A university robotics laboratory studies flight through damaged buildings. It needs a foldable quadrotor: a small four-rotor drone that changes its shape while flying. In the open it should stand wide and steady. It must also slip through upright gaps, hover in a compact shape where there is little room, bring its forward camera close to a wall, and pick up a light object by clamping it between parts of itself. Researchers will repair it often, between flights, at an ordinary bench.

It flies indoors, in dry air at room temperature. It carries the laboratory's own flight computer, a 58 × 40 mm board with screw holes 52 × 34 mm apart, and two small cameras, one looking ahead and one 45° down. The chargers in the laboratory are for 11.1 V packs.

The maker is the laboratory's prototype workshop. It can't justify moulds for so few, and one technician assembles each drone with hand tools.

| Need | Target or limit |
|---|---|
| Yearly volume | 5 |
| Mass, ready to fly, without payload | 580 g |
| Rotor spacing in open flight | at least 220 mm |
| Width when passing a gap | at most 260 mm |
| Height | at most 145 mm |
| Plan size in the compact shape | at most 360 × 360 mm |
| Forward lens behind the drone's foremost point, at a wall | at most 70 mm |
| Change between any two shapes | at most 0.5 s |
| Payload, clamped | 50 g, about 90 mm wide |
| Full thrust over flying weight, in every shape | at least 2 |
| Hover time in the open shape | 4 min |
| Level drop without damage | 0.15 m |

The designer's answer:

**Four shapes from four hinges**

Rotors 220 mm apart with propellers of any useful size won't pass a 260 mm gap, so the rotors have to move. I take 127 mm three-blade propellers, which are common and leave room to fold.

One servo driving all four arms through a linkage would be lighter. It could close an X into an H, but the wall task wants the front arms out sideways while the rear arms point back, a T. The compact shape wants all arms wrapped round the body, an O. So each arm gets its own upright hinge and its own 13 g servo.

Hinges 1, 2 and 4 must reach from −67° for the O to 90° for the H or the T. That is 157°, and a servo with 170° of travel covers it from −70° to 100°. Arm 3, rear right, would meet the battery leads, so its range is −56° to 114° and the O is slightly lopsided.

**How far apart the pivots stand**

With pivots 130 mm apart, parallel arms would keep their propeller discs clear of each other. The width would then be 130 + 127 = 257 mm, which leaves 3 mm of the limit, and the body would grow. I put the pivots 104 mm apart and let neighbouring discs overlap by 23 mm in plan, at two heights. In H the width is 104 + 127 = 231 mm.

The rotor planes are 18 mm apart. Arms 1 and 3 carry their motors on 10 mm pedestals, and the top chords of arms 2 and 4 step down by 8 mm. Neighbours are therefore always of different height. The arms are 100 mm from pivot to rotor, which puts the rotors 245 mm apart in X.

**Keeping thrust out of the servo**

Full thrust is 5.2 N a rotor, so an arm's root sees 5.2 × 0.1 = 0.52 N m. Hung on the servo's output alone, with about 7 mm of journal, that would be some 75 N on each end of the journal. I make the root a fork instead. Its upper lug lies over the servo and its lower limb runs under the body. Horn and lower pivot are about 44 mm apart, so the side force falls to 12 N.

The lower pivot is a stainless sleeve, 5.9 mm across, clamped to the body by an M3 screw. It runs in an acetal bush pressed into the fork. The bush's 1 mm flange bears on the body's underside and takes lift and landing. The nylon horn lies in a milled pocket with 0.7 mm free beneath it, so it gives torque and side support but no lift.

Servo torque: arm, motor and propeller have about 3.4 × 10⁻⁴ kg m² about the pivot. Reaching 430°/s in 0.03 s takes 0.085 N m. Motor reaction adds up to 0.05 and pad friction under 0.02. The sum of about 0.155 N m compares with 0.30 N m at stall.

Servo gears have backlash, and a loose arm would shake. A foam pad with a felt face sits between each arm's post and the round servo seat, squeezed by 0.5 mm. It rubs just enough to damp the play.

**Arms and legs in one piece**

Carbon plate would be stiffer, but fork, truss, motor pedestal and leg would then need joints. At five drones a year I print each arm whole in ABS, lying on its side. The layers then run along the truss, and the landing load doesn't pull them apart. The two bores are reamed and the horn's pocket is milled afterwards, because printing alone won't hold the 0.03 mm of play a side that I want at the horn.

Flight hardly loads the truss, with chords 10 mm wide and 5 mm deep. Landing sizes the root. A drone of 0.62 kg from 0.15 m brings 0.9 J, a quarter to each leg. With about 4 mm of give that peaks near 115 N. The fork's lower limb is 14 × 6 mm, so at the start of its blend the bending stress is 115 × 14.5 / 84 = 20 MPa, and the pivot's sideways pull of about 190 N adds 2 MPa. Printed ABS breaks at roughly 30 MPa along its layers, but the reserve isn't shown: the 4 mm are a guess, and in T the front legs take more than a quarter each. The give has to be measured and the sum redone for T.

**Body and deck as a closed box**

The battery is the heaviest piece, so it lies down the middle. Hover draws about 4 A a motor, or 16 A. Four minutes at that rate is 1.07 Ah, and I don't want to use more than 80 % of a pack, so I choose 1,400 mAh, 35 × 72 × 25 mm, at the 11.1 V that the laboratory's chargers are for. It slides in from behind. A sponge under the deck presses it onto two rubber pads, and a strap draws it against its stop.

The body is a printed ABS tub with 1.8 mm walls and a servo seat on each diagonal. An open tub would twist under unequal thrust, so a 2 mm printed deck closes it with six M3 screws. Windows in the floor and deck are cross-braced for the same reason.

Each servo's lead leaves its case under the output, exactly where the outer tab screw needs material. A slot runs down there for the lead, and a small printed nut slides in across it once the servo is seated.

**The computer, out of the vibration**

The computer and cameras sit in a printed holder under the body, on four hollow silicone balls of 1 N/mm. With 45 g on them they bounce at √(4000 / 0.045) / 2π = 47 Hz, well below the rotors' 170 Hz or so in hover. A printed bracket carries the balls, and its side cheeks carry the antennas. The holder's screw bosses stand 52 × 34 mm apart, like the board's holes, and its nose points one camera ahead and the other 45° down.

**Power and leads**

The speed controller and the servo board sit on the deck, and a 6 V, 5 A regulator stands on the front wall. Four stalled servos draw 4 × 1.2 = 4.8 A. Each servo has its own fuse. The power plugs of the regulator and the servo board are of different patterns, so battery voltage can't reach the servo board.

Motor leads run down each arm's outer side, are tied twice, and cross the pivot in a free loop to a tie on the body. That keeps the inner sides clear for clamping. There is no stop switch. Software disarms the motors, and the battery plug cuts everything. A hand reaching for that plug would pass turning propellers, so a stop that works without the computer is needed, and this need is missed. A hand-held radio stop with its own receiver must halt the speed controller, at the cost of some grams. Through which input it does so, and what it does when its own signal fades in flight, has to be worked out.

**Building and mending**

Inserts and battery pads go in first, then servos, tab nuts, deck, boards, bracket and computer. Each arm slides on from outside. The sleeve and its screw go in from below, the horn and its screw from above. A broken arm comes off by those two screws once its motor leads are unplugged and their two ties on body and deck are cut. Propellers go on after the directions are checked, and the battery last.

**Check against the brief**

- Volume: met. Five a year need no moulds.
- Mass: missed. I estimate 619 g, 7 % over. The battery alone is 128 g, and a smaller one would cost hover time. The printed pieces must shed 39 g and whatever the radio stop adds, first in the arms' chords, and their strength at landing has to be worked out again. If they can't, would the laboratory accept the excess?
- Rotor spacing: met, 245 mm in X.
- Gap width: met, 231 mm in H.
- Height: met, 126.5 mm over the high propeller nuts.
- Compact shape: met, 309 × 326 mm in O, with arm 3 at its limit.
- Lens at a wall: met. In T the propellers reach 115.5 mm ahead of centre and the lens 54.5 mm, so it is 61 mm behind.
- Shape change: to be tested. The longest swing is 157°, or 0.37 s at the servo's rated speed, but some arms must wait for a neighbour to clear. With 0.03 s for gathering speed, about 0.1 s is left for that, so the order of the swings has to be worked out first.
- Payload: to be tested. The front arms are 92 mm apart between their rubber strips when parallel and close to 90 mm with about 1° each. At the servo's continuous 0.1 N m, less 0.04 for motor reaction and pad, they press with 1.2 N at mid-arm. Holding 50 g then needs a friction coefficient of 0.2, which bare ABS may not reach. So both chords of each front arm carry a strip of 1 mm rubber, 30 mm long, glued to the gripping face clear of the ties. Slippery things may still drop, and the strips' hold has to be tested.
- Thrust: to be tested. On paper T is worst. With the centre of mass at mid-body the front pair carries three quarters of the weight, and the ratio is (10.4 / 0.75) / 6.07 = 2.3. The losses where discs overlap each other or the body aren't in this figure.
- Hover time: to be tested. 1.4 Ah × 0.8 / 16 A gives 4.2 min, and the computer's 6 W bring it down to about 4.1. The servos' draw comes off that too and has to be measured; if it takes too much, the drone must get lighter or the pack larger.
- Drop: to be tested. The legs' lattice still needs a strength sum. A landing from 0.15 m puts 115 × 73 / 44 = 190 N, and in T more, sideways on a servo's output, which worries me more than the leg. Before release the servo's maker has to say what side load the output bears; if it is less, the upper lug needs a bearing of its own on the body.

The drone isn't built for a crash. The servos have no overload release, so a hard side blow goes into their gears. Neighbouring arms can also strike each other's propellers, and a strike throws bits of blade. I don't leave it to the computer alone to keep them apart: the servo board's own program refuses angles that bring neighbouring rotors nearer than 85 mm. A blade's tip meets the next motor at 63.5 + 11.5 = 75 mm, and the other 10 mm are for that motor's leads. But the board knows only the angles that it has sent, so an arm that lags can still be struck. How the board notices one has to be worked out.

The model that follows has no radio stop, no watch for a lagging arm and no lighter printed pieces yet. The first two hold up its release, as do the side load on the servos until it is settled, and the mass until it is met or the laboratory has agreed to more.

design.py (build123d, millimetres) builds the pieces and their assembly, and ends with product, the parts list, where each made piece names the folder of its shop programs. Its other words: bodies: what moves as one, the first standing still; joins: how the copies of a body hold; joints: a tree, each at 0 in the pose drawn; cables: drawn only; order: each copy with the way it comes from, and how far; show: about six seconds of the product at work; in_place: wound, tied or threaded where it sits; yearly: how many are made in a year; spec: the ratings, loads, sizes and flows of such a product; drives: what moves each axis; tools: tool points with their payload; balances: it walks, flies, swims or balances. Part 1 of 3:

FILE: design.py
"""Foldable quadrotor: a printed body with four truss arms, each swung about an upright axis by its own servo.

+y is forward and +x is right. Arms: 1 front left, 2 front right, 3 rear right, 4 rear left.
The printed pieces are drawn at their heights above the leg tips.
"""
import math

from build123d import *


# ---- Axes
PIVOT_HALF = 52                                # half the distance between two arm pivots
ARM_LENGTH = 100                               # pivot to rotor
CORNER = {1: (-1, 1), 2: (1, 1), 3: (1, -1), 4: (-1, -1)}
ZERO_HEADING = {1: 90, 2: 0, 3: 270, 4: 180}   # where each arm points at a fold angle of 0
FOLD = {1: 13, 2: 75, 3: 27, 4: 78}
FOLD_LEAST = {1: -70, 2: -70, 3: -56, 4: -70}  # arm 3 stops short of the battery plug
SERVO_TRAVEL = 170
SHAPES = {"X": (45, 45, 45, 45), "H": (0, 90, 0, 90), "T": (90, 0, 0, 90), "O": (-67, -67, -56, -67)}
BLADE_ANGLE = {1: 50, 2: 20, 3: 30, 4: 72}     # where each propeller stands on its arm
HIGH, LOW = (1, 3), (2, 4)
GRIPPING = (1, 2)                              # the front arms clamp the payload

# ---- Fastenings
M3_CLEAR, M2_CLEAR = 3.4, 2.4
INSERT_D, INSERT_LENGTH, INSERT_HOLE_DEPTH = 4, 4, 6.5   # brass heat-set inserts
PILOT_D, PILOT_DEPTH = 1.7, 8.5                # for 2.2 mm thread-forming screws
LEAD_IN, MOUTH = 0.4, 0.3                      # chamfers on what is pressed in, and on what slides in
PCB_HOLE, WIRE_HOLE = 2.4, 1.6
HORN_SCREW, HORN_THREAD = 2.5, 6.5

# ---- Body
BODY_W, BODY_L, BODY_BOTTOM, BODY_TOP = 70, 82, 40, 67
WALL, FLOOR = 1.8, 2
CORNER_CUT = 69                                # x + y along the cut corners of the tub and the deck
SEAT_R, SEAT_W, SEAT_LENGTH = 12, 15.6, 34     # round servo seat and its outrigger
SERVO_PLAY = 0.2
LEAD_PORT = (6, 10.5)                          # under each servo, wide enough for its plug
LEAD_SLOT, LEAD_WELL_R, LEAD_WELL_TOP = 4.8, 10.6, 55   # the servo's grommet and lead go down the outer end of its pocket
TAB_NUT_W, TAB_NUT_H, TAB_NUT_PLAY, SEAT_LIP = 8.8, 6, 0.2, 2.5   # bridges that slot under the seat's lips
TUNNEL_W, TUNNEL_TOP = 10.5, 58                # gabled air way from each servo pocket into the tub
BAY_PLAY, BAY_MOUTH = 1.2, 1                   # room for a pack that is 1 mm over size and has swollen, and its lead-in
COLUMN_D = 7.6
DECK_COLUMNS = [(side * x, y) for side in (-1, 1) for x, y in ((26, -37), (31, -29), (31, 29))]   # in the walls, at the outriggers' roots
BRACKET_BOSSES = [(x, y) for x in (-27, 27) for y in (-11, 25)]
WALL_WINDOW, WALL_WINDOW_Y, WALL_WINDOW_Z = (20, 13), -10, 57
BAY_LOW, BAY_RIB = (-33, 20), 4                                  # between these the bay walls are low ribs
STRAP_Z, STRAP_W, STRAP_T, STRAP_SLOT = 56, 10, 1, 1.6
FLOOR_WINDOW, FLOOR_SLOT, WINDOW_R, BRACE_W = (30, 34), (28, 7), 4, 4
BUNDLE_Y, BUNDLE_Z, BUNDLE_W, BUNDLE_T = 14.5, 52, 11, 3.1       # where the leads are tied to each side wall
ANCHOR_X, ANCHOR_Z = -25, 48                   # where the motor's leads are tied to each outrigger

# ---- Deck
DECK_BOTTOM, DECK_T, DECK_W, DECK_FRONT, DECK_REAR = 70, 2, 78, 44, -BODY_L / 2
DECK_TOP = DECK_BOTTOM + DECK_T
DECK_WINDOWS = (32, 28), (36, 20)              # under the two boards
LINTEL = (44, 5, 4)                            # rib over the battery bay's mouth
EAR_HEAD = 2                                   # keeps a tie from slipping off its ear
DECK_TIE, DECK_TIE_W, DECK_TIE_T = (29, 5.5), 9, 3.6   # where the leads that cross the deck are tied down
BOSS_D, BOSS_H = 5.5, 3
BOARD_Z, PCB_T = DECK_TOP + BOSS_H, 1.6

# ---- Arms
LUG_TOP, LUG_T, LUG_R = 81, 5.5, 15
LUG_BOTTOM = LUG_TOP - LUG_T
CHORD_W, CHORD_H, EDGE_R = 10, 5, 1.2
FORK_BOTTOM, FORK_T, FORK_R = 33, 6, 7
FORK_BLEND = 5                                 # from the fork into the post
FORK_TOP = FORK_BOTTOM + FORK_T
POST_IN, POST_OUT = 19.5, 25.5
STEP_FROM, STEP_TO, STEP_DOWN = 23, 32, 8      # the top chord of a low arm steps down behind the lug
PEDESTAL_H, PEDESTAL_WINDOW = 10, (5.5, 4.5)
PAD_R, PAD_T, PAD_BLEND = 11.5, 5.5, 6
HEAD_D, MOTOR_GRIP, SHAFT_RELIEF = 4.2, 3.5, (6.4, 2)   # recesses for the motor's screws and shaft
BAR_W, BAR_T = 6, 3
KNEE_Z = 54                                    # where two diagonals meet the root post
UPPER_NODES, LOWER_NODES = (51, 65, 80), (41, 43, 74)   # where the diagonals meet the chords, along the arm
HIGH_MOTOR_Z, LOW_MOTOR_Z = LUG_TOP + PEDESTAL_H, LUG_TOP - STEP_DOWN
LEG_T, LEG_TIP_T = 8.5, 4                      # across the leg, at its shoulder and at its tip
LEG_RAIL, LEG_BAR, LEG_TIP_R = 3.5, 2.4, 1.5
LEG_SHOULDER = 60
LEG_OUTER, LEG_INNER = (22, 80), (-66.5, 150)   # x of the centre and radius of its two arcs, level with the shoulder
LEG_NECK_X, LEG_SLIT = 86, 4                   # round end of the slit between a high arm's leg and its lower chord
LEG_LATTICE = [(100, 64), (83, 55), (100, 48.5), (82, 41), (96, 33), (79, 22)]
LEG_WINDOW_BOTTOM = 9
TIE_UPPER, TIE_LOWER = 71, 33                  # cable ties, along the arm
TIE_W, TIE_T, TIE_SLOT = 2.5, 0.8, (3.5, 1.5)
GRIP_STRIP, GRIP_FROM_TIE = (30, 3.5, 1), 18   # rubber on the faces that grip, and its middle's distance from the chord's tie

# ---- Lower pivot
SLEEVE_D, SLEEVE_BORE = 5.9, 3.2               # pressing the bush in takes 0.03 off the play
BUSH_BORE, BUSH_SEAT, BUSH_TIGHT = 6, 9, 0.08
BUSH_FLANGE_D, BUSH_FLANGE_T = 11, BODY_BOTTOM - FORK_TOP   # bears on the body, and alone sets the arm's height
END_FLOAT, WASHER_T = 0.15, 0.5
SLEEVE_LENGTH = FORK_T + BUSH_FLANGE_T + END_FLOAT

# ---- Damping pad between the root post and the servo seat, which squeezes it by 0.5: under 0.02 N m of drag
DAMPING_W, DAMPING_BOTTOM, DAMPING_H = 16, 44, 29
FOAM_T, FELT_T, SOFT_CORNER = 4, 4, 1          # soft open-cell polyurethane, 8 kPa at 25 %, behind wool felt

# ---- Servo: micro size, 25-tooth spline of 5 mm, two tab holes 28 mm apart
SERVO_L, SERVO_W, SERVO_BELOW, SERVO_ABOVE = 23.6, 11.6, 20, 8
SERVO_MIDDLE = (SERVO_W - SERVO_L) / 2         # middle of the case, from the output
TAB_PITCH, TAB_T, TAB_LENGTH = 28, 1.6, 32.6
TAB_HOLES = [(SERVO_MIDDLE + side * TAB_PITCH / 2, 0) for side in (-1, 1)]
SPLINE_D, SPLINE_TEETH, SPLINE_H = 5, 25, 3.2
SPLINE_Z = BODY_TOP + SERVO_ABOVE
GROMMET, GROMMET_Z = (1.2, 4, 2.4), 2.8 - SERVO_BELOW   # where the lead leaves the end wall, under the output
HORN_HUB_D, HORN_SPAN, HORN_ROOT, HORN_TIP, HORN_T = 7.4, 22, 5, 3.4, 1.6
HORN_ANGLES = (45, 135, 225, 315)              # its fingers, from the arm's direction
HORN_BORE, HORN_PLAY = 7.5, 0.03               # reamed, and milled with this play a side
HORN_FLOAT = 0.7                               # room under the horn for the errors of body, servo and arm: no lift reaches the servo

# ---- Motor: size 1806, four M2 holes in pairs 12 and 16 mm apart, M5 propeller seat
MOTOR_D, MOTOR_BASE_H, MOTOR_FLOOR = 23, 5, 3.2
MOTOR_HOLES = [(6, 0), (-6, 0), (0, 8), (0, -8)]
LEAD_ANGLE, LEAD_Z = 127, 2.8                  # the lead outlet, from the arm's direction
STATOR_D, STATOR_H, STATOR_Z, STATOR_TEETH, MAGNETS = 18, 6, 7, 12, 14
TUBE_D, SHAFT_D, BEARING_D, BEARING_W = 7, 2, 5, 2.5
BEARING_Z, BELL_HUB, TOOTH_W = (1.5, 11), 13.55, 1.2
BELL_BORE, BELL_BOTTOM, BELL_SEAM, BELL_TOP, PROP_SEAT = 21.2, 5.3, 13.3, 15.5, 18.5
RIM_SLOT = (5, 1.6)                            # air slots in the base's rim
STUD_D, STUD_LENGTH = 5, 12.5

# ---- Propeller: rows of radius, chord and sweep
PROP_PITCH, HUB_D, HUB_H = 76, 13, 7
BLADE = [(5, 7, 0), (11, 9.5, 0), (20, 14, -0.6), (31, 16.5, -1.2), (43, 15, -1), (54, 12, -0.4), (60, 9.5, 0), (63.4, 6.5, 0)]
NUT_D, NUT_H, NUT_THREAD, NUT_FLATS, NUT_FLANGE = 10, 10, 7, 8, 1.2

# ---- Battery: three cells, 1400 mAh
BATTERY_W, BATTERY_L, BATTERY_H, BATTERY_REAR = 35, 72, 25, -46
BATTERY_EDGE_R = 2.5
GRIP_PAD, GRIP_PAD_Y = (28, 12, 1), (-34, 16)
HOLD_PAD, HOLD_PAD_Y = (20, 9, 3), 6           # EPDM sponge of 50 kPa under the deck: the battery squeezes it by a third, with 11 N
RIBBON, RIBBON_TAB = (0.3, 80, 10), 20         # stuck along the pack's side, to pull it out by
BAY_HALF, BAY_FRONT = BATTERY_W / 2 + BAY_PLAY, BATTERY_REAR + BATTERY_L
BATTERY_Z = BODY_BOTTOM + FLOOR + GRIP_PAD[2]
PLUG_AT, PLUG_HEADING = (-7, -49, 79.5), 343   # XT60: 15.6 x 8.2, pins 7.2 mm apart
PLUG_W, PLUG_H, PLUG_PINS, SOCKET_LENGTH, PLUG_LENGTH = 8.2, 15.6, 7.2, 16, 9
PLUG_DEPTH, PLUG_TIGHT, TAG_LENGTH = 7, 0.03, 10
SUPPLY_BEND, SUPPLY_TURN = 11, 45              # the socket's leads turn so far to their tie on the deck
BALANCE_AT, TAG_AT = (3, -51, 27), (10, -60, 51)

# ---- Boards
ESC_W, ESC_L, ESC_Y = 46, 42, -14
ESC_HOLES = [(x, y) for x in (-19.5, 19.5) for y in (-17.5, 17.5)]
PHASE_PAD, PHASE_PITCH = (21, 7), 3
BULLET_X, BULLET_LENGTH, BULLET_D, BULLET_TIE_X = 32, 16, 3.2, 44   # motor connectors on the deck's ears, tied by the motor's half
SUPPLY_PADS = [(-14.5, -15.5), (-8, -15.5)]
AUX_PADS = [(6, 19.2), (0, 19.2)]
FUSE_D, FUSE_LENGTH = 3, 8
TERMINAL_H, SIGNAL_PLUG_T, SIGNAL_PLUG_H = 0.6, 4.5, 5.5
XH_PITCH, XH_FLOOR, XH_PLUG, XH_OFFSET = 2.5, 0.8, (8.3, 4.15, 7.3), -0.52   # JST XH, three poles
XH_LYING = (5.1, 3.4)                          # a lying socket's floor ahead of its pins, and its poles above the board
USB_W, USB_H, USB_DEPTH, USB_PLUG = 7.7, 3.9, 5, (8, 13)
ESC_SOCKETS = [(-11, 17.5), (12, -17.5)]
SERVO_BOARD_W, SERVO_BOARD_L, SERVO_BOARD_Y, SERVO_BOARD_CUT = 74, 30, 26, 7
SERVO_BOARD_HOLES = [(-21.5, -12), (33, -12), (-26, 12), (26, 12)]
SERVO_SOCKETS = {1: (-27.5, 2.4), 2: (-15.2, 1.2), 3: (-15.2, -5.7), 4: (-27.5, -8.6)}
LYING_SOCKETS = (1, 4)                         # under the disc of rotor 4 when its arm is folded: their leads leave flat
SERVO_INLET, WIRE_PAD_PITCH = (-15.2, 15), 4.8   # the middle of the inlet's mouth
FIT_PITCH, FIT_REACH, FIT_PEG, FIT_PEG_D = 3, 8.92, 4.6, 3   # Micro-Fit 3.0 sockets: first pins and peg behind the mouth
FIT_NOSE, FIT_GRIP = 6.5, 7.5                  # their plugs, inside and outside the socket
NANO_X, NANO_L, NANO_W, NANO_ROWS, NANO_PITCH, NANO_PINS, NANO_RAISE = 12.5, 43.2, 17.8, 15.24, 2.54, 15, 2.5
REGULATOR_W, REGULATOR_L, REGULATOR_Z, REGULATOR_STANDOFF = 46, 20, 56, 2.5
REGULATOR_HOLES, REGULATOR_PILOT = [(-20, -7), (20, 7)], 5.5
REGULATOR_IN, REGULATOR_OUT = (-19.2, 10), (20, -3.5)

# ---- Computer, its holder and the bracket that it hangs from
SPACER_H, BRACKET_T, BRACKET_RIB = 4, 3, 8
BRACKET_TOP = BODY_BOTTOM - SPACER_H
BRACKET_BOTTOM = BRACKET_TOP - BRACKET_T
DAMPERS = [(-33, 44), (33, 44), (17, -23), (-17, -23)]
DAMPER_D, DAMPER_H, DAMPER_WALL = 10, 8, 1     # hollow balls of 1 N/mm: the 45 g on them bounce at 47 Hz, and the rotors hover at 166
DAMPER_NECK, DAMPER_GRIP, DAMPER_FLANGE = 5, 3, (7.5, 1.2)   # the neck's diameter and length
HANGER_D, HANGER_BORE = 11, 8.4
CHEEK_X, CHEEK_Y, CHEEK_W, CHEEK_BOTTOM = 41, 2, 20, 17
CHEEK_T, CHEEK_TIP_T = 4, 2                    # at the root and at the lower edge
ANTENNA, ANTENNA_Z = (0.4, 14, 12), 25
HOLDER_BOTTOM, HOLDER_T, HOLDER_RIM = 14, 2, 4
HOLDER_TOP = HOLDER_BOTTOM + HOLDER_T
DAMPER_TOP = HOLDER_BOTTOM + DAMPER_GRIP + DAMPER_H
VENTS, VENT_PITCH, VENT = 4, 11, (32, 8)       # air reaches the board from below
COMPUTER_W, COMPUTER_L, COMPUTER_T, COMPUTER_Y, COMPUTER_Z = 58, 40, 1.2, 14, 21
COMPUTER_HOLES = [(x, y) for x in (-26, 26) for y in (-17, 17)]
USB_X, POWER_Y = -4, 4                         # the computer's two sockets
COAX_AT, COAX_D, COAX_H = (25, -9), 2, 1.2     # its U.FL sockets
NOSE_W, NOSE_REAR, NOSE_FRONT, NOSE_TOP = 51, 42, 52, 27
NOSE_HOLLOW_X, NOSE_HOLLOW_W = -16, 7          # two cells where the nose holds no camera
NOSE_SILL = (18, 2.4, 1.5)                     # rib under the front lens
CAMERA_W, CAMERA_T, LENS_D, LENS_H, CAMERA_PLAY = 8.5, 4, 6.5, 4.5, 0.15
FRONT_CAMERA = Location((0, 50, 20.5), (-90, 0, 0))
DOWN_CAMERA = Location((15, 47.5, 18.5), (-135, 0, 0))   # looks 45 degrees down

# ---- Wire
PHASE_D, SERVO_CORE_D, BATTERY_WIRE_D, POWER_WIRE_D, USB_LEAD_D = 1.5, 1, 3.4, 1.8, 2.4

BULLETS_W = 2 * PHASE_PITCH + BULLET_D
POCKET_END = SERVO_W / 2 + SERVO_PLAY
LEAD_PORT_X = SERVO_MIDDLE - SERVO_L / 2 - SERVO_PLAY + LEAD_PORT[0] / 2
ESC_PLACE = Pos(0, ESC_Y, BOARD_Z)
SERVO_BOARD_PLACE = Pos(0, SERVO_BOARD_Y, BOARD_Z)
NANO_PLACE = SERVO_BOARD_PLACE * Pos(NANO_X, 0, PCB_T)
REGULATOR_PLACE = Plane((0, BODY_L / 2 + REGULATOR_STANDOFF, REGULATOR_Z), (-1, 0, 0), (0, 1, 0)).location
COMPUTER_PLACE = Pos(0, COMPUTER_Y, COMPUTER_Z)
PLUG_PLACE = Location(PLUG_AT, (0, 0, PLUG_HEADING))
SUPPLY_TIE = PLUG_PLACE * Pos(0, SUPPLY_BEND, DECK_TOP + LINTEL[2] - PLUG_AT[2]) * Rot(0, 0, -SUPPLY_TURN) * Pos(0, -SUPPLY_BEND)   # on its ear, under the two leads

ABOVE, BELOW, BEHIND, AHEAD = (0, 0, 1), (0, 0, -1), (0, -1, 0), (0, 1, 0)
FLIP = Rot(180, 0, 0)
UP = (Align.CENTER, Align.CENTER, Align.MIN)
DOWN = (Align.CENTER, Align.CENTER, Align.MAX)


def level(z):
    return Plane.XY.offset(z)


def at_height(points, z):
    return [(x, y, z) for x, y in points]


def shifted(points, dy):
    return [(x, y + dy) for x, y in points]


def seat_place(n, z=0):
    """On pivot n, with x pointing outward along the body's diagonal."""
    return Location((CORNER[n][0] * PIVOT_HALF, CORNER[n][1] * PIVOT_HALF, z), (0, 0, ZERO_HEADING[n] + 45))


def arm_place(n, z=0):
    """On pivot n, with x pointing along the arm."""
    return seat_place(n, z) * Rot(0, 0, FOLD[n] - 45)


def outer_side(n):
    """The side of arm n that its leads run on."""
    return 1 if n in HIGH else -1


def chord_top(n):
    return LUG_TOP if n in HIGH else LOW_MOTOR_Z


def motor_place(n):
    """On the motor pad of arm n, with x along the lead outlet."""
    return arm_place(n) * Location((ARM_LENGTH, 0, HIGH_MOTOR_Z if n in HIGH else LOW_MOTOR_Z), (0, 0, outer_side(n) * LEAD_ANGLE))


def rotor_place(n, z=0):
    return motor_place(n) * Location((0, 0, z), (0, 0, BLADE_ANGLE[n] - outer_side(n) * LEAD_ANGLE))


def phase_y(n):
    """Where the leads of motor n reach the speed controller."""
    return ESC_Y + CORNER[n][1] * PHASE_PAD[1]


def bullet_place(n, x):
    """In line with the connector of motor n, with x pointing outward."""
    return Location((CORNER[n][0] * x, phase_y(n), DECK_TOP + BULLET_D / 2), (0, 0, 90 - 90 * CORNER[n][0]))


def bundle_place(side):
    """On the left (-1) or right (1) wall of the body, with x pointing outward."""
    return Location((side * BODY_W / 2, BUNDLE_Y, BUNDLE_Z), (0, 0, 90 - 90 * side))


def anchor_place(n):
    """On the flank of outrigger n that the motor's leads pass, with x pointing outward."""
    return seat_place(n, ANCHOR_Z) * Location((ANCHOR_X, outer_side(n) * SEAT_W / 2, 0), (0, 0, outer_side(n) * 90))


def lower_chord(top):
    """Start and direction of the lower chord's underside, for a top chord at that height."""
    start = Vector(POST_OUT, FORK_BOTTOM)
    return start, (Vector(ARM_LENGTH, top - PAD_T) - start).normalized()


def on_lower_chord(top, x, above):
    """A point of the side view at x, so far square above the lower chord's underside."""
    start, way = lower_chord(top)
    return x, start.Y + ((x - start.X) * way.Y + above) / way.X


def chord_ties(top, side):
    """The middles of the two chords where ties go round them, with y toward the leads."""
    way = lower_chord(top)[1]
    x, z = on_lower_chord(top, TIE_LOWER, CHORD_H / 2)
    turn = Rot(0, 0, 90 - 90 * side)
    return [Pos(TIE_UPPER, 0, top - CHORD_H / 2) * turn, Pos(x, 0, z) * Rot(0, -math.degrees(math.atan2(way.Y, way.X)), 0) * turn]


def tie_places(n):
    return [arm_place(n) * place for place in chord_ties(chord_top(n), outer_side(n))]


def grip_places(n):
    """On the flat of the upper and the lower chord of arm n, on the side that grips, with z toward the payload."""
    return [place * Plane((way * outer_side(n) * GRIP_FROM_TIE, -CHORD_W / 2, way * EDGE_R / 2), (1, 0, 0), BEHIND).location
            for place, way in zip(tie_places(n), (-1, 1))]


def bars(lines, width):
    """Lattice bars with round ends, each between two points."""
    with BuildSketch() as lattice:
        for a, b in lines:
            SlotCenterPoint((Vector(a) + Vector(b)) / 2, b, width)
    return lattice.sketch


def insert_hole(depth):
    CounterSinkHole(INSERT_D / 2, INSERT_D / 2 + MOUTH, depth, 90)


def cut_corners(width, rear, front, radius, cut=CORNER_CUT):
    """A plan whose four corners clear the servos."""
    with BuildSketch() as plan:
        with Locations((0, (front + rear) / 2)):
            Rectangle(width, front - rear)
        RegularPolygon(cut, 4, mode=Mode.INTERSECT)
        fillet(plan.vertices(), radius)
    return plan.sketch


def braced_window(width, length):
    """Four openings round a diagonal cross, which keeps the panel stiff in shear."""
    with BuildSketch() as window:
        RectangleRounded(width, length, WINDOW_R)
        add(bars([((-width / 2, y), (width / 2, -y)) for y in (-length / 2, length / 2)], BRACE_W), mode=Mode.SUBTRACT)
    return window.sketch


def strap_band(thickness):
    """Round the bay's front stop, along its walls and tight round the battery's rear corners, which it centres."""
    with BuildSketch() as inside:
        with Locations((0, BATTERY_REAR)):
            RectangleRounded(BATTERY_W, BATTERY_L, BATTERY_EDGE_R, align=(Align.CENTER, Align.MIN))
        with Locations((0, -BODY_L / 2)):
            Rectangle(2 * (BAY_HALF + WALL), BODY_L / 2 + BAY_FRONT + WALL, align=(Align.CENTER, Align.MIN))
        make_hull()
    with BuildSketch() as band:
        add(inside.sketch)
        offset(amount=thickness)
        add(inside.sketch, mode=Mode.SUBTRACT)
    return band.sketch


def horn_cross(play):
    with BuildSketch() as cross:
        for angle in HORN_ANGLES:
            with BuildSketch(mode=Mode.PRIVATE) as finger:
                tip = (HORN_SPAN - HORN_TIP) / 2
                root_half, tip_half = HORN_ROOT / 2 + play, HORN_TIP / 2 + play
                Polygon((0, -root_half), (tip, -tip_half), (tip, tip_half), (0, root_half), align=None)
                with Locations((tip, 0)):
                    Circle(tip_half)
            add(finger.sketch, rotation=angle)
    return cross.sketch


def spline_section():
    with BuildSketch() as teeth:
        Polygon(*[Vector(SPLINE_D / 2 - 0.25 * (k % 2), 0).rotate(Axis.Z, k * 180 / SPLINE_TEETH) for k in range(2 * SPLINE_TEETH)], align=None)
    return teeth.sketch


# ---------------------------------------------------------------- printed pieces
def tab_nut_section(play):
    """Its sloping shoulders bear on the seat's lips, which thus print without support."""
    with BuildSketch() as section:
        Rectangle(TAB_NUT_W + 2 * play, TAB_NUT_H + 2 * play, align=(Align.CENTER, Align.MAX))
        chamfer(section.vertices().group_by(Axis.Y)[-1], (TAB_NUT_W - LEAD_SLOT) / 2 + play)
    return section.sketch


def lead_way():
    """The room in a seat for the servo's lead: a slot down the pocket's outer end, a well in which it turns, and a channel past the lower pivot's boss;
    with the window for the tab nut"""
    floor_top, slot, well = BODY_BOTTOM + FLOOR, LEAD_SLOT / 2, TAB_NUT_W / 2 + TAB_NUT_PLAY
    half = [(well, floor_top), (well, LEAD_WELL_TOP), (slot, LEAD_WELL_TOP + well - slot), (slot, BODY_TOP)]
    with BuildPart() as way:
        with BuildSketch(Plane.YZ.offset(COLUMN_D / 2)):
            Polygon(*half, *[(-y, z) for y, z in reversed(half)], align=None)
        extrude(amount=SEAT_R)
        Cylinder(LEAD_WELL_R, BODY_TOP, align=UP, mode=Mode.INTERSECT)
        with BuildSketch(level(floor_top)):
            Rectangle(2 * POCKET_END, SERVO_W / 2 + SERVO_PLAY, align=(Align.CENTER, Align.MIN))
            Circle(COLUMN_D / 2, mode=Mode.SUBTRACT)
        extrude(amount=BODY_TOP - SERVO_BELOW - floor_top)
        with BuildSketch(Plane.YZ.offset(POCKET_END - LEAD_IN)):
            with Locations((0, BODY_TOP - SEAT_LIP)):
                add(tab_nut_section(TAB_NUT_PLAY))
        extrude(amount=SEAT_R - POCKET_END + 1)
    return way.part


def make_body():
    """Tub with the battery bay down its middle and a servo seat on each diagonal; the deck closes it into a box."""
    floor_top = BODY_BOTTOM + FLOOR
    seats = [seat_place(n) for n in CORNER]
    with BuildPart() as body:
        with BuildSketch(level(BODY_BOTTOM)) as plan:
            Rectangle(BODY_W, BODY_L)
            with Locations(*seats):
                Circle(SEAT_R)
                Rectangle(SEAT_LENGTH, SEAT_W, align=(Align.MAX, Align.CENTER))
            fillet(plan.vertices().sort_by_distance((0, 0, BODY_BOTTOM))[:16], 3)
        extrude(amount=BODY_TOP - BODY_BOTTOM)
        with BuildSketch(level(BODY_TOP)):
            add(cut_corners(BODY_W, -BODY_L / 2, BODY_L / 2, 2, CORNER_CUT + WALL))
        extrude(amount=DECK_BOTTOM - BODY_TOP)
        with BuildSketch(level(floor_top)):
            add(cut_corners(BODY_W - 2 * WALL, WALL - BODY_L / 2, BODY_L / 2 - WALL, 2))
        extrude(amount=BODY_TOP, mode=Mode.SUBTRACT)

        with BuildSketch(level(floor_top)):  # the seats are hollow beside the servos
            with Locations(*seats):
                Circle(SEAT_R - WALL)
                Rectangle(2 * SEAT_R, SEAT_W - 0.4, mode=Mode.SUBTRACT)
        extrude(amount=BODY_TOP, mode=Mode.SUBTRACT)

        with BuildSketch(*[seat * Plane.YZ.offset(SERVO_MIDDLE).location for seat in seats]):
            eaves = TUNNEL_TOP - TUNNEL_W / 2
            Polygon((-TUNNEL_W / 2, floor_top), (TUNNEL_W / 2, floor_top), (TUNNEL_W / 2, eaves), (0, TUNNEL_TOP), (-TUNNEL_W / 2, eaves), align=None)
        extrude(amount=-SERVO_L, mode=Mode.SUBTRACT)

        # Battery bay, open to the rear, with a stop at its front
        with BuildSketch(level(floor_top)):
            Rectangle(2 * (BAY_HALF + WALL), BODY_L - WALL)
            Rectangle(2 * BAY_HALF, BODY_L, mode=Mode.SUBTRACT)
            with Locations((0, BAY_FRONT + WALL / 2)):
                Rectangle(2 * BAY_HALF + WALL, WALL)
        extrude(amount=DECK_BOTTOM - floor_top)
        with BuildSketch(level(floor_top)):
            with Locations((0, -BODY_L / 2)):
                Rectangle(2 * BAY_HALF, 4 * WALL)
                Trapezoid(2 * (BAY_HALF + BAY_MOUTH), BAY_MOUTH, 45, align=(Align.CENTER, Align.MIN))
        extrude(amount=BODY_TOP, mode=Mode.SUBTRACT)

        # Lightening and air: windows in the sides and behind the regulator, low bay walls and holes in the floor
        across = Plane.YZ.shift_origin((0, WALL_WINDOW_Y, WALL_WINDOW_Z))
        ahead = Plane.XZ.offset(-BODY_L / 2).shift_origin((0, BODY_L / 2, WALL_WINDOW_Z))
        with BuildSketch(across, ahead) as window:
            Rectangle(*WALL_WINDOW)
            chamfer(window.vertices(), WALL_WINDOW[1] / 2 - 1)
        extrude(amount=BODY_W / 2 + 1, both=True, mode=Mode.SUBTRACT)
        with Locations((0, (BAY_LOW[0] + BAY_LOW[1]) / 2, floor_top + BAY_RIB)):
            Box(2 * (BAY_HALF + WALL) + 1, BAY_LOW[1] - BAY_LOW[0], BODY_TOP, align=UP, mode=Mode.SUBTRACT)
        with BuildSketch(level(BODY_BOTTOM)):
            with Locations((0, sum(GRIP_PAD_Y) / 2)):
                add(braced_window(*FLOOR_WINDOW))
            with Locations((0, (BAY_FRONT + BODY_L / 2) / 2)):
                SlotOverall(*FLOOR_SLOT)
        extrude(amount=FLOOR, mode=Mode.SUBTRACT)

        # Slots for the battery strap and for the ties round the leads
        with BuildSketch(level(STRAP_Z)):
            add(strap_band(STRAP_SLOT))
        extrude(amount=BODY_TOP, mode=Mode.SUBTRACT)
        with Locations(*[bundle_place(side) for side in (-1, 1)]), GridLocations(0, BUNDLE_W + TIE_SLOT[1], 1, 2):
            Box(3 * WALL, TIE_SLOT[1], TIE_SLOT[0], mode=Mode.SUBTRACT)
        with Locations(*[anchor_place(n) for n in CORNER]), GridLocations(0, 3 * PHASE_D + TIE_SLOT[1], 1, 2):
            Box(SEAT_W - TUNNEL_W + 1, TIE_SLOT[1], TIE_SLOT[0], mode=Mode.SUBTRACT)

        # Columns for the deck, bosses for the bracket and the regulator
        with Locations(*at_height(DECK_COLUMNS, floor_top)):
            Cylinder(COLUMN_D / 2, DECK_BOTTOM - floor_top, align=UP)
        with Locations(*at_height(BRACKET_BOSSES, BODY_BOTTOM)):
            Cylinder(COLUMN_D / 2, INSERT_HOLE_DEPTH + FLOOR, align=UP)
            with Locations(FLIP):
                insert_hole(INSERT_HOLE_DEPTH)
        with Locations(*at_height(DECK_COLUMNS, DECK_BOTTOM)):
            insert_hole(INSERT_HOLE_DEPTH)
        with Locations(REGULATOR_PLACE):
            with Locations(*REGULATOR_HOLES):
                Cylinder(BOSS_D / 2, REGULATOR_PILOT + 1, align=DOWN)
                Hole(PILOT_D / 2, REGULATOR_PILOT)

        # Servo pockets with their lead-ins, screw pilots and lead ports, and the inserts of the lower pivots
        pocket = (SERVO_L + 2 * SERVO_PLAY, SERVO_W + 2 * SERVO_PLAY)
        with BuildSketch(level(BODY_TOP)):
            with Locations(*seats), Locations((SERVO_MIDDLE, 0)):
                Rectangle(*[size + 2 * LEAD_IN for size in pocket])
        extrude(amount=-LEAD_IN, taper=45, mode=Mode.SUBTRACT)
        with Locations(*[seat_place(n, BODY_TOP) for n in CORNER]):
            with Locations((SERVO_MIDDLE, 0)):
                Box(*pocket, SERVO_BELOW + SERVO_PLAY, align=DOWN, mode=Mode.SUBTRACT)
            with Locations((LEAD_PORT_X, 0)):
                Box(*LEAD_PORT, BODY_TOP, align=DOWN, mode=Mode.SUBTRACT)
                Box(-LEAD_PORT_X - COLUMN_D / 2 - 1, LEAD_PORT[1], BODY_TOP - floor_top, align=(Align.MIN, Align.CENTER, Align.MAX), mode=Mode.SUBTRACT)
            with Locations(TAB_HOLES[0]):
                Hole(PILOT_D / 2, PILOT_DEPTH)
        with Locations(*seats):
            add(lead_way(), mode=Mode.SUBTRACT)
        with Locations(*[seat_place(n, BODY_BOTTOM) * FLIP for n in CORNER]):
            insert_hole(BODY_TOP - SERVO_BELOW - BODY_BOTTOM)
    return body.part


def make_tab_nut():
    """Slides into the seat's window once the servo is in, and takes the screw of its outer tab. z = 0 is its top"""
    with BuildPart() as nut:
        with BuildSketch(Plane.YZ.offset(POCKET_END)):
            add(tab_nut_section(0))
        extrude(amount=SEAT_R)
        Cylinder(SEAT_R, TAB_NUT_H, align=DOWN, mode=Mode.INTERSECT)
        chamfer(nut.edges().filter_by(Axis.Z).group_by(Axis.X)[0], LEAD_IN)
        with Locations(TAB_HOLES[1]):
            Hole(PILOT_D / 2)
    return nut.part


def tie_ear(length, width):
    """A tongue along x, on which a tie lies at the origin, behind a head."""
    with BuildSketch() as ear:
        with Locations((TIE_SLOT[0] / 2, 0)):
            Rectangle(length, width, align=(Align.MAX, Align.CENTER))
            RectangleRounded(EAR_HEAD, width + 2 * TIE_T, 0.5, align=(Align.MIN, Align.CENTER))
    return ear.sketch


def make_deck():
    """Upper tier: closes the tub, ties the four outriggers together and carries the speed controller and the servo board."""
    bosses = shifted(ESC_HOLES, ESC_Y) + shifted(SERVO_BOARD_HOLES, SERVO_BOARD_Y)
    with BuildPart() as deck:
        with BuildSketch(level(DECK_BOTTOM)):
            add(cut_corners(DECK_W, DECK_REAR, DECK_FRONT, 6))
        extrude(amount=DECK_T)
        fillet(deck.edges().group_by(Axis.Z)[-1], 0.8)
        with Locations((0, DECK_REAR, DECK_BOTTOM)):
            Box(LINTEL[0], LINTEL[1], DECK_T + LINTEL[2], align=(Align.CENTER, Align.MIN, Align.MIN))

        # Ears for the ties of the motor connectors and of the battery socket's leads
        with BuildSketch(*[bullet_place(n, BULLET_TIE_X) * Pos(0, 0, -BULLET_D / 2) for n in CORNER]):
            add(tie_ear(BULLET_TIE_X - BULLET_X, BULLETS_W))
        extrude(amount=-DECK_T)
        with BuildSketch(SUPPLY_TIE):
            add(tie_ear(1.5 * LINTEL[1], BATTERY_WIRE_D))
        extrude(amount=-DECK_T - LINTEL[2])

        with BuildSketch(level(DECK_BOTTOM)):
            for y, window in zip((ESC_Y, SERVO_BOARD_Y), DECK_WINDOWS):
                with Locations((0, y)):
                    add(braced_window(*window))
            with Locations((0, DECK_TIE[1])), GridLocations(2 * DECK_TIE[0], DECK_TIE_W + TIE_SLOT[1], 2, 2):
                Rectangle(*TIE_SLOT)
        extrude(amount=DECK_T, mode=Mode.SUBTRACT)
        with Locations(*at_height(bosses, DECK_TOP)):
            Cylinder(BOSS_D / 2, BOSS_H, align=UP)
        with Locations(*at_height(bosses, BOARD_Z)):
            Hole(PILOT_D / 2)
        with Locations(*at_height(DECK_COLUMNS, DECK_TOP)):
            Hole(M3_CLEAR / 2)
    return deck.part


def leg_profile(top):
    """Sickle-shaped lattice leg; its neck runs up into the lower chord."""
    (outer_x, outer_r), (inner_x, inner_r) = LEG_OUTER, LEG_INNER
    with BuildSketch() as leg:
        with Locations((outer_x, LEG_SHOULDER)):
            Circle(outer_r)
        with Locations((inner_x, LEG_SHOULDER)):
            Circle(inner_r, mode=Mode.SUBTRACT)
        crown = [on_lower_chord(top, x, 2) for x in (inner_x + inner_r - 1, ARM_LENGTH + 3)]
        Polygon((60, 0), *crown, (ARM_LENGTH + 3, 0), align=None, mode=Mode.INTERSECT)
        fillet(leg.vertices().group_by(Axis.Y)[0], LEG_TIP_R)
        if top == LUG_TOP:
            add(bars([[on_lower_chord(top, x, -LEG_SLIT / 2) for x in (TIE_UPPER, LEG_NECK_X)]], LEG_SLIT), mode=Mode.SUBTRACT)
        with BuildSketch(mode=Mode.SUBTRACT):
            with Locations((outer_x, LEG_SHOULDER)):
                Circle(outer_r - LEG_RAIL)
            with Locations((inner_x, LEG_SHOULDER)):
                Circle(inner_r + LEG_RAIL, mode=Mode.SUBTRACT)
            Polygon((60, LEG_WINDOW_BOTTOM), LEG_LATTICE[1], LEG_LATTICE[0], (ARM_LENGTH + 3, LEG_WINDOW_BOTTOM), align=None, mode=Mode.INTERSECT)
            add(bars(zip(LEG_LATTICE, LEG_LATTICE[1:]), LEG_BAR), mode=Mode.SUBTRACT)
    return leg.sketch


def truss_arm(top, motor_z, side):
    """Forked truss arm with its leg. top: the top chord's height; side: where the motor's leads leave."""
    pad_bottom = top - PAD_T
    bay_top = top - CHORD_H
    start, way = lower_chord(top)
    bay_tip = start.X + ((bay_top - start.Y) * way.X - CHORD_H) / way.Y
    back = [(ARM_LENGTH, top)] if top == LUG_TOP else [(ARM_LENGTH, top), (STEP_TO, top), (STEP_FROM, LUG_TOP)]
    upper = [(x, top - CHORD_H / 2) for x in UPPER_NODES]
    lower = [on_lower_chord(top, x, CHORD_H / 2) for x in LOWER_NODES]
    knee = (POST_OUT - 1, KNEE_Z - (LUG_TOP - top) / 2)
    lattice = [((POST_OUT - 1, bay_top), lower[2]), (knee, upper[1]), (knee, lower[0]), (upper[0], lower[1]), (upper[2], lower[2])]
    with BuildPart() as lug:
        with BuildSketch(level(LUG_BOTTOM)) as plan:
            Circle(LUG_R)
            Rectangle(STEP_FROM - 2.5, CHORD_W, align=(Align.MIN, Align.CENTER))
            fillet([v for v in plan.vertices() if 0 < v.X < LUG_R], 6)
        extrude(amount=LUG_T)
        fillet([e for e in lug.edges().group_by(Axis.Z)[0] if e.bounding_box().size.X > 0.1], EDGE_R)
    with BuildPart() as pad:
        with Locations((ARM_LENGTH, 0, pad_bottom)):
            Cylinder(PAD_R, motor_z - pad_bottom, align=UP)
        fillet(pad.edges().group_by(Axis.Z)[0], EDGE_R)
        with BuildSketch(level(top - CHORD_H + EDGE_R)) as flare:  # blends the pad into the chords
            with Locations((ARM_LENGTH, 0)):
                Circle(PAD_R - 0.1)
                Rectangle(PAD_R + PAD_BLEND, CHORD_W - 0.2, align=(Align.MAX, Align.CENTER))
            fillet([v for v in flare.vertices() if ARM_LENGTH - PAD_R < v.X < ARM_LENGTH], PAD_BLEND)
        extrude(amount=CHORD_H - 2 * EDGE_R)
    with BuildPart() as leg:
        with BuildSketch(Plane.XZ):
            add(leg_profile(top))
        extrude(amount=LEG_T / 2, both=True)
        with BuildSketch(Plane.YZ):
            Polygon((0, 0), (LEG_TIP_T / 2, 0), (LEG_T / 2, LEG_SHOULDER), (LEG_T / 2, top), (0, top), align=None)
            mirror(about=Plane.YZ)
        extrude(amount=ARM_LENGTH + PAD_R, mode=Mode.INTERSECT)
    with BuildPart() as root:  # the fork keeps its boss's width up the post's inner face, which backs the damping pad
        with BuildSketch(level(FORK_BOTTOM)):
            Circle(FORK_R)
            flank = [(0, FORK_R), (POST_IN + 1, FORK_R), (POST_OUT - 1, CHORD_W / 2 - EDGE_R)]
            Polygon(*[(x, -y) for x, y in flank], *reversed(flank), align=None)
        extrude(amount=DAMPING_BOTTOM + DAMPING_H - FORK_BOTTOM)
        with BuildSketch(Plane.XZ):
            with Locations((POST_IN, FORK_TOP)):
                RectangleRounded(2 * POST_IN, LUG_TOP, FORK_BLEND, align=(Align.MAX, Align.MIN))
        extrude(amount=LUG_R, both=True, mode=Mode.SUBTRACT)
    with BuildPart() as arm:
        # Chords, root post and lower fork
        with BuildSketch(Plane.XZ) as frame:
            Polygon((0, LUG_TOP), (0, LUG_BOTTOM), (POST_IN, LUG_BOTTOM), (POST_IN, FORK_TOP), (0, FORK_TOP), (0, FORK_BOTTOM),
                    (POST_OUT, FORK_BOTTOM), (ARM_LENGTH, pad_bottom), *back, align=None)
            fillet([v for v in frame.vertices() if v.X in (STEP_FROM, STEP_TO, POST_OUT)], 5)
            fillet([v for v in frame.vertices() if v.X == POST_IN and v.Y == LUG_BOTTOM], 2)
            fillet([v for v in frame.vertices() if v.X == POST_IN and v.Y == FORK_TOP], FORK_BLEND)
        extrude(amount=CHORD_W / 2, both=True)
        add(lug.part)
        crest = [f for f in arm.faces() if f.normal_at().Z > 0.5 and f.center().Z > top - 1]
        fillet([e for f in crest for e in f.edges() if e.bounding_box().size.X > 0.1], EDGE_R)
        keel = [f for f in arm.faces() if f.normal_at().Z < -0.5 and f.bounding_box().min.Z < FORK_TOP]
        fillet([e for f in keel for e in f.edges() if e.bounding_box().size.X > 0.1], EDGE_R)
        add(root.part)

        # Open bay and its lattice
        with BuildSketch(Plane.XZ):
            Polygon((POST_OUT, bay_top), on_lower_chord(top, POST_OUT, CHORD_H), (bay_tip, bay_top), align=None)
        extrude(amount=CHORD_W, both=True, mode=Mode.SUBTRACT)
        with BuildSketch(Plane.XZ):
            add(bars(lattice, BAR_T))
        extrude(amount=BAR_W / 2, both=True)
        with Locations(*chord_ties(top, side)), Locations((0, -CHORD_W / 2)):  # the ties lie flush on the face that grips
            Box(TIE_W + 0.5, 2 * TIE_T, CHORD_H + 1, mode=Mode.SUBTRACT)

        # Leg and motor pad, on a high arm with its vented pedestal; the screws' bores run out along the leg
        add(leg.part)
        add(pad.part)
        with Locations(Location((ARM_LENGTH, 0, motor_z), (0, 0, side * LEAD_ANGLE))):
            if motor_z > top:
                with Locations((0, 0, -MOTOR_GRIP)):
                    for angle in (0, 90):
                        Box(3 * PAD_R, *PEDESTAL_WINDOW, rotation=(0, 0, angle), align=DOWN, mode=Mode.SUBTRACT)
            Hole(SHAFT_RELIEF[0] / 2, SHAFT_RELIEF[1])
            with Locations(*MOTOR_HOLES):
                Hole(M2_CLEAR / 2, MOTOR_GRIP)
                with Locations((0, 0, -MOTOR_GRIP)):
                    Cylinder(HEAD_D / 2, motor_z, align=DOWN, mode=Mode.SUBTRACT)

        # The horn's pocket, in which it floats; a slot under the lug lets the arm slide over the spline
        with BuildSketch(level(LUG_TOP)):
            add(horn_cross(HORN_PLAY))
        extrude(amount=-HORN_T - HORN_FLOAT, mode=Mode.SUBTRACT)
        with Locations((0, 0, LUG_TOP)):
            CounterSinkHole(HORN_BORE / 2, HORN_BORE / 2 + MOUTH, LUG_T, 90)
        with Locations((0, 0, SPLINE_Z + SPLINE_H + 0.3)):
            Box(LUG_R + 1, SPLINE_D + 0.6, LUG_T, align=(Align.MAX, Align.CENTER, Align.MAX), mode=Mode.SUBTRACT)
        with Locations((0, 0, FORK_TOP)):
            CounterSinkHole(BUSH_SEAT / 2, BUSH_SEAT / 2 + LEAD_IN, FORK_T, 90)
    return arm.part


def make_high_arm():
    return truss_arm(LUG_TOP, HIGH_MOTOR_Z, 1)


def make_low_arm():
    return truss_arm(LOW_MOTOR_Z, LOW_MOTOR_Z, -1)


def make_computer_bracket():
    """Frame under the body, with a hanger for each damper and a guard cheek on each side."""
    left = sorted(p for p in BRACKET_BOSSES if p[0] < 0)
    ring = [DAMPERS[0], left[1], left[0], DAMPERS[3]]
    ring += [(-x, y) for x, y in reversed(ring)]
    ribs = [*zip(ring, ring[1:]), (left[1], (-left[1][0], left[1][1]))]
    with BuildPart() as bracket:
        with BuildSketch(level(BRACKET_BOTTOM)):
            add(bars(ribs, BRACKET_RIB))
            with Locations((0, CHEEK_Y)):
                Rectangle(2 * (CHEEK_X + CHEEK_T), CHEEK_W)
                Rectangle(-2 * left[0][0], CHEEK_W, mode=Mode.SUBTRACT)
        extrude(amount=BRACKET_T)
        with Locations(*at_height(DAMPERS, DAMPER_TOP)):
            Cylinder(HANGER_D / 2, BRACKET_TOP - DAMPER_TOP, align=UP)
        with Locations(*at_height(DAMPERS, DAMPER_TOP + DAMPER_GRIP + (HANGER_BORE - DAMPER_FLANGE[0]) / 2)):  # the damper's flange lies in this cone
            CounterSinkHole(DAMPER_NECK / 2, HANGER_BORE / 2, BRACKET_TOP - DAMPER_TOP, 90)
        with BuildSketch(Plane.XZ.offset(-CHEEK_Y)):
            Polygon((CHEEK_X, CHEEK_BOTTOM), (CHEEK_X + CHEEK_TIP_T, CHEEK_BOTTOM), (CHEEK_X + CHEEK_T, BRACKET_BOTTOM), (CHEEK_X, BRACKET_BOTTOM), align=None)
            mirror(about=Plane.YZ)
        extrude(amount=CHEEK_W / 2, both=True)
        fillet(bracket.edges().filter_by(Axis.X).group_by(Axis.Z)[0], 2)
        with Locations(*at_height(BRACKET_BOSSES, BRACKET_TOP)):
            Hole(M3_CLEAR / 2, BRACKET_T)
    return bracket.part


def make_computer_holder():
    """Tray for the computer, with an ear under each damper and a nose that seats both cameras."""
    tray = (COMPUTER_W + 6, COMPUTER_L + 6)
    bosses = shifted(COMPUTER_HOLES, COMPUTER_Y)
    pocket = CAMERA_W + 2 * CAMERA_PLAY
    with BuildPart() as holder:
        with BuildSketch(level(HOLDER_BOTTOM)):
            with Locations((0, COMPUTER_Y)):
                RectangleRounded(*tray, 4)
        extrude(amount=HOLDER_RIM)
        with BuildSketch(level(HOLDER_TOP)):
            with Locations((0, COMPUTER_Y)):
                RectangleRounded(tray[0] - 2 * WALL, tray[1] - 2 * WALL, 4 - WALL)
                Rectangle(NOSE_W - 8, tray[1], align=(Align.CENTER, Align.MIN))  # open to the cameras
        extrude(amount=HOLDER_RIM, mode=Mode.SUBTRACT)
        with BuildSketch(level(HOLDER_BOTTOM)):
            add(bars([((x, y), (x * 0.7, COMPUTER_Y + math.copysign(COMPUTER_L / 2 - 4, y))) for x, y in DAMPERS], DAMPER_D + 2))
        extrude(amount=DAMPER_GRIP)
        with BuildSketch(level(HOLDER_BOTTOM)):
            with Locations((0, COMPUTER_Y)), GridLocations(VENT_PITCH, 0, VENTS, 1):
                SlotOverall(*VENT, rotation=90)
        extrude(amount=DAMPER_GRIP, mode=Mode.SUBTRACT)
        with Locations(*at_height(bosses, HOLDER_TOP)):
            Cylinder(BOSS_D / 2, COMPUTER_Z - HOLDER_TOP, align=UP)
        with Locations(*at_height(bosses, COMPUTER_Z)):
            Hole(PILOT_D / 2)
        with Locations(*at_height(DAMPERS, DAMPER_TOP - DAMPER_H)):
            Hole(DAMPER_NECK / 2)

        # Nose
        with BuildSketch(Plane.YZ) as nose:
            Polygon((COMPUTER_Y + COMPUTER_L / 2 + 2, HOLDER_BOTTOM), (NOSE_FRONT, HOLDER_BOTTOM), (NOSE_FRONT, NOSE_TOP), (NOSE_REAR, NOSE_TOP),
                    (NOSE_REAR, HOLDER_TOP), (COMPUTER_Y + COMPUTER_L / 2 + 2, HOLDER_TOP), align=None)
            chamfer(nose.vertices().group_by(Axis.X)[-1], 1.5)
        extrude(amount=NOSE_W / 2, both=True)
        with Locations((NOSE_HOLLOW_X, NOSE_REAR, HOLDER_TOP)), GridLocations(NOSE_HOLLOW_W + WALL, 0, 2, 1):
            Box(NOSE_HOLLOW_W, 2 * (NOSE_FRONT - NOSE_REAR - WALL), NOSE_TOP - HOLDER_TOP - WALL, align=UP, mode=Mode.SUBTRACT)
        with BuildSketch(Plane.XZ.offset(-NOSE_FRONT)):
            with Locations((0, HOLDER_BOTTOM + NOSE_SILL[1] / 2)):
                RectangleRounded(*NOSE_SILL[:2], 0.6)
        extrude(amount=NOSE_SILL[2], both=True)
        with Locations(FRONT_CAMERA):
            Cylinder(LENS_D / 2 + 2.5, LENS_H - 0.5, align=UP)
        with Locations(FRONT_CAMERA, DOWN_CAMERA):
            Box(pocket, pocket, 12, align=DOWN, mode=Mode.SUBTRACT)
            Cylinder(LENS_D / 2 + CAMERA_PLAY, 12, align=UP, mode=Mode.SUBTRACT)
    return holder.part


# ---------------------------------------------------------------- turned and cut pieces
def make_pivot_bush():
    """Pressed into the lower fork; its flange takes lift and landing. z = 0 is under the flange."""
    bore, seat, flange = BUSH_BORE / 2, (BUSH_SEAT + BUSH_TIGHT) / 2, BUSH_FLANGE_D / 2
    with BuildPart() as bush:
        with BuildSketch(Plane.XZ):
            Polygon((bore, -FORK_T), (seat - LEAD_IN, -FORK_T), (seat, LEAD_IN - FORK_T), (seat, 0), (flange, 0),
                    (flange, BUSH_FLANGE_T), (bore, BUSH_FLANGE_T), align=None)
        revolve()
        chamfer(bush.edges().group_by(Axis.Z)[0].sort_by(SortBy.RADIUS)[0], MOUTH)
    return bush.part


def make_pivot_sleeve():
    """The lower pivot's journal, clamped against the body by its screw."""
    with BuildPart() as sleeve:
        Cylinder(SLEEVE_D / 2, SLEEVE_LENGTH, align=UP)
        chamfer(sleeve.edges().group_by(Axis.Z)[-1], MOUTH)
        Hole(SLEEVE_BORE / 2)
    return sleeve.part


def soft_pad(width, length, thickness):
    with BuildPart() as pad:
        with BuildSketch():
            RectangleRounded(width, length, SOFT_CORNER)
        extrude(amount=thickness)
    return pad.part


def make_damping_foam():
    return soft_pad(DAMPING_W, DAMPING_H, FOAM_T)


def make_damping_felt():
    return soft_pad(DAMPING_W, DAMPING_H, FELT_T)


def make_battery_pad():
    return soft_pad(*GRIP_PAD)


def make_battery_foam():
    return soft_pad(*HOLD_PAD)


def make_grip_strip():
    return soft_pad(*GRIP_STRIP)


# ---------------------------------------------------------------- circuit boards
def nano_pins():
    return GridLocations(NANO_PITCH, NANO_ROWS, NANO_PINS, 2)


def make_servo_board():
    """Carries the microcontroller, and shares out 6 V and the pulses to four servo sockets, each behind its own fuse."""
    with BuildPart() as board:
        with BuildSketch() as outline:
            Rectangle(SERVO_BOARD_W, SERVO_BOARD_L)
            chamfer(outline.vertices().group_by(Axis.Y)[-1], SERVO_BOARD_CUT)
        extrude(amount=PCB_T)
        with Locations(*SERVO_BOARD_HOLES):
            Hole(PCB_HOLE / 2)
        with Locations(SERVO_INLET), Locations((0, -FIT_PEG)):
            Hole(FIT_PEG_D / 2)
    return board.part

def make_regulator_board():
    """Steps the battery down to 6 V, 5 A for the servos."""
    with BuildPart() as board:
        Box(REGULATOR_W, REGULATOR_L, PCB_T, align=UP)
        with Locations(*REGULATOR_HOLES):
            Hole(PCB_HOLE / 2)
        with Locations(REGULATOR_IN), Locations((0, -FIT_PEG)):
            Hole(FIT_PEG_D / 2)
        with Locations(REGULATOR_OUT), GridLocations(0, WIRE_PAD_PITCH, 1, 2):
            Hole(WIRE_HOLE / 2)
    return board.part


# ---------------------------------------------------------------- bought: servo
def make_servo_case():
    """z = 0 is under the tabs, on the output's axis."""
    with BuildPart() as case:
        with BuildSketch(level(-SERVO_BELOW)):
            with Locations((SERVO_MIDDLE, 0)):
                RectangleRounded(SERVO_L, SERVO_W, 0.8)
        extrude(amount=SERVO_BELOW + SERVO_ABOVE - 1.5)
        chamfer(case.edges().group_by(Axis.Z)[-1], 0.5)
        with BuildSketch():
            with Locations((SERVO_MIDDLE, 0)):
                RectangleRounded(TAB_LENGTH, SERVO_W - 2, 2)
            with Locations(*TAB_HOLES):
                Circle(M2_CLEAR / 2, mode=Mode.SUBTRACT)
        extrude(amount=TAB_T)
        Cylinder(SERVO_W / 2 - 0.6, SERVO_ABOVE, align=UP)
        with Locations((-6, 0)):
            Cylinder(2.8, SERVO_ABOVE - 0.5, align=UP)
        for z in (3 - SERVO_BELOW, -2):  # the seams of the three-part case
            with BuildSketch(level(z)):
                with Locations((SERVO_MIDDLE, 0)):
                    Rectangle(SERVO_L + 2, SERVO_W + 2)
                    Rectangle(SERVO_L - 0.8, SERVO_W - 0.8, mode=Mode.SUBTRACT)
            extrude(amount=0.3, mode=Mode.SUBTRACT)
        with Locations((SERVO_W / 2, 0, GROMMET_Z)):
            Box(2 * GROMMET[0], *GROMMET[1:])
        with Locations((0, 0, SERVO_ABOVE)):
            Hole(SPLINE_D / 2 + 0.02, SERVO_ABOVE)
            with Locations((0, 0, -SERVO_ABOVE)):
                Cylinder(4.6, 4, align=UP, mode=Mode.SUBTRACT)
    return case.part


def make_servo_output():
    """Output gear, journal and spline; z = 0 is the foot of the spline."""
    with BuildPart() as output:
        with BuildSketch():
            add(spline_section())
        extrude(amount=SPLINE_H)
        Cylinder(SPLINE_D / 2, SERVO_ABOVE - 1, align=DOWN)
        with Locations((0, 0, 0.05 - SERVO_ABOVE)):
            Cylinder(4.4, 3.9, align=UP)
        with Locations((0, 0, SPLINE_H)):
            Hole(HORN_SCREW / 2, HORN_THREAD)
    return output.part


def make_servo_horn():
    """Cross horn; z = 0 is its top face."""
    height = LUG_TOP - SPLINE_Z - 0.3
    with BuildPart() as horn:
        with BuildSketch():
            add(horn_cross(0))
        extrude(amount=-HORN_T)
        Cylinder(HORN_HUB_D / 2, height, align=DOWN)
        chamfer(horn.edges().group_by(Axis.Z)[0], LEAD_IN)
        with BuildSketch(level(SPLINE_Z - LUG_TOP)):
            add(spline_section())
        extrude(amount=SPLINE_H, mode=Mode.SUBTRACT)
        Hole(HORN_SCREW / 2 + 0.1)
    return horn.part


# ---------------------------------------------------------------- bought: motor and propeller
def make_motor_base():
    """Base with its bearing tube; z = 0 is the mounting face."""
    radius, tube_top = MOTOR_D / 2, BEARING_Z[1] + BEARING_W
    with BuildPart() as base:
        with BuildSketch(Plane.XZ):
            Polygon((BEARING_D / 2, 0), (radius - 1, 0), (radius, 1.5), (radius, MOTOR_BASE_H), (radius - 1, MOTOR_BASE_H), (radius - 1, MOTOR_FLOOR),
                    (TUBE_D / 2 + 0.5, MOTOR_FLOOR), (TUBE_D / 2 + 0.5, STATOR_Z), (TUBE_D / 2, STATOR_Z), (TUBE_D / 2, tube_top), (BEARING_D / 2, tube_top),
                    (BEARING_D / 2, BEARING_Z[1]), (SHAFT_D, BEARING_Z[1]), (SHAFT_D, BEARING_Z[0] + BEARING_W), (BEARING_D / 2, BEARING_Z[0] + BEARING_W), align=None)
        revolve()
        with BuildSketch():
            with PolarLocations(7.5, 4, 45):
                SlotOverall(5, 3, rotation=90)
        extrude(amount=MOTOR_FLOOR, mode=Mode.SUBTRACT)
        with Locations(*at_height(MOTOR_HOLES, MOTOR_FLOOR)):
            Hole(1, MOTOR_FLOOR)
        with PolarLocations(radius, 4), Locations((0, 0, MOTOR_FLOOR)):
            Box(4, *RIM_SLOT, mode=Mode.SUBTRACT)
        with Locations((radius - 1, 0, LEAD_Z)):
            Box(5, 3 * PHASE_D + 0.5, PHASE_D + 0.5, mode=Mode.SUBTRACT)
    return base.part


def make_motor_stator():
    with BuildPart() as stator:
        with BuildSketch(level(STATOR_Z)):
            Circle(STATOR_D / 2)
            Circle(STATOR_D / 2 - 0.8, mode=Mode.SUBTRACT)
            with PolarLocations(STATOR_D / 2, STATOR_TEETH, 180 / STATOR_TEETH):
                Rectangle(3, 1.2, mode=Mode.SUBTRACT)
            with PolarLocations(TUBE_D / 2, STATOR_TEETH):
                Rectangle((STATOR_D - TUBE_D) / 2 - 0.5, TOOTH_W, align=(Align.MIN, Align.CENTER))
            Circle(TUBE_D / 2 + 1.1)
            Circle(TUBE_D / 2, mode=Mode.SUBTRACT)
        extrude(amount=STATOR_H)
    return stator.part


def make_motor_winding():
    """A coil on each tooth, and the ring of wire that links them."""
    inner, outer = TUBE_D / 2 + 1.4, STATOR_D / 2 - 1
    with BuildPart() as winding:
        with BuildSketch(Plane.YZ.offset(inner)) as turn:
            with Locations((0, STATOR_Z + STATOR_H / 2)):
                SlotOverall(STATOR_H + 2.8, 2.5, rotation=90)
                Rectangle(TOOTH_W, STATOR_H, mode=Mode.SUBTRACT)
        coil = extrude(amount=outer - inner, mode=Mode.PRIVATE)
        with PolarLocations(0, STATOR_TEETH):
            add(coil)
        with BuildSketch(level(STATOR_Z - 1.8)):
            Circle(inner + 1.8)
            Circle(inner + 0.6, mode=Mode.SUBTRACT)
        extrude(amount=1)
    return winding.part


def make_motor_bearing():
    with BuildPart() as bearing:
        Cylinder(BEARING_D / 2, BEARING_W, align=UP)
        Hole(SHAFT_D / 2 + 0.015)
    return bearing.part


def make_motor_bell():
    """Flux ring, spoked cap and propeller stud."""
    radius, bore = MOTOR_D / 2, BELL_BORE / 2
    with BuildPart() as bell:
        with BuildSketch(Plane.XZ):
            Polygon((bore, BELL_BOTTOM), (radius, BELL_BOTTOM), (radius, BELL_SEAM - 0.3), (radius - 0.3, BELL_SEAM), (radius, BELL_SEAM + 0.3),
                    (radius, BELL_TOP - 0.5), (radius - 0.5, BELL_TOP), (bore - 1, BELL_TOP), (5.5, PROP_SEAT - 0.8), (5.5, PROP_SEAT),
                    (STUD_D / 2, PROP_SEAT), (STUD_D / 2, PROP_SEAT + STUD_LENGTH), (0, PROP_SEAT + STUD_LENGTH), (0, PROP_SEAT - 0.5), (SHAFT_D / 2, PROP_SEAT - 0.5),
                    (SHAFT_D / 2, BELL_HUB), (1.8, BELL_HUB), (4, BELL_TOP + 1), (bore - 1.5, BELL_TOP - 0.8), (bore, BELL_TOP - 1.2), align=None)
        revolve()
        with BuildSketch(level(BELL_BOTTOM)):
            Circle(bore - 0.7)
            Circle(6, mode=Mode.SUBTRACT)
            with PolarLocations(8, 6):
                Rectangle(6, 2, mode=Mode.SUBTRACT)
        extrude(amount=PROP_SEAT, mode=Mode.SUBTRACT)
    return bell.part


def make_motor_magnets():
    with BuildPart() as magnets:
        with BuildSketch(level(STATOR_Z - 0.25)):
            Circle(BELL_BORE / 2)
            Circle(STATOR_D / 2 + 0.25, mode=Mode.SUBTRACT)
            with PolarLocations(STATOR_D / 2, MAGNETS):
                Rectangle(2.6, 0.8, mode=Mode.SUBTRACT)
        extrude(amount=STATOR_H + 0.5)
    return magnets.part
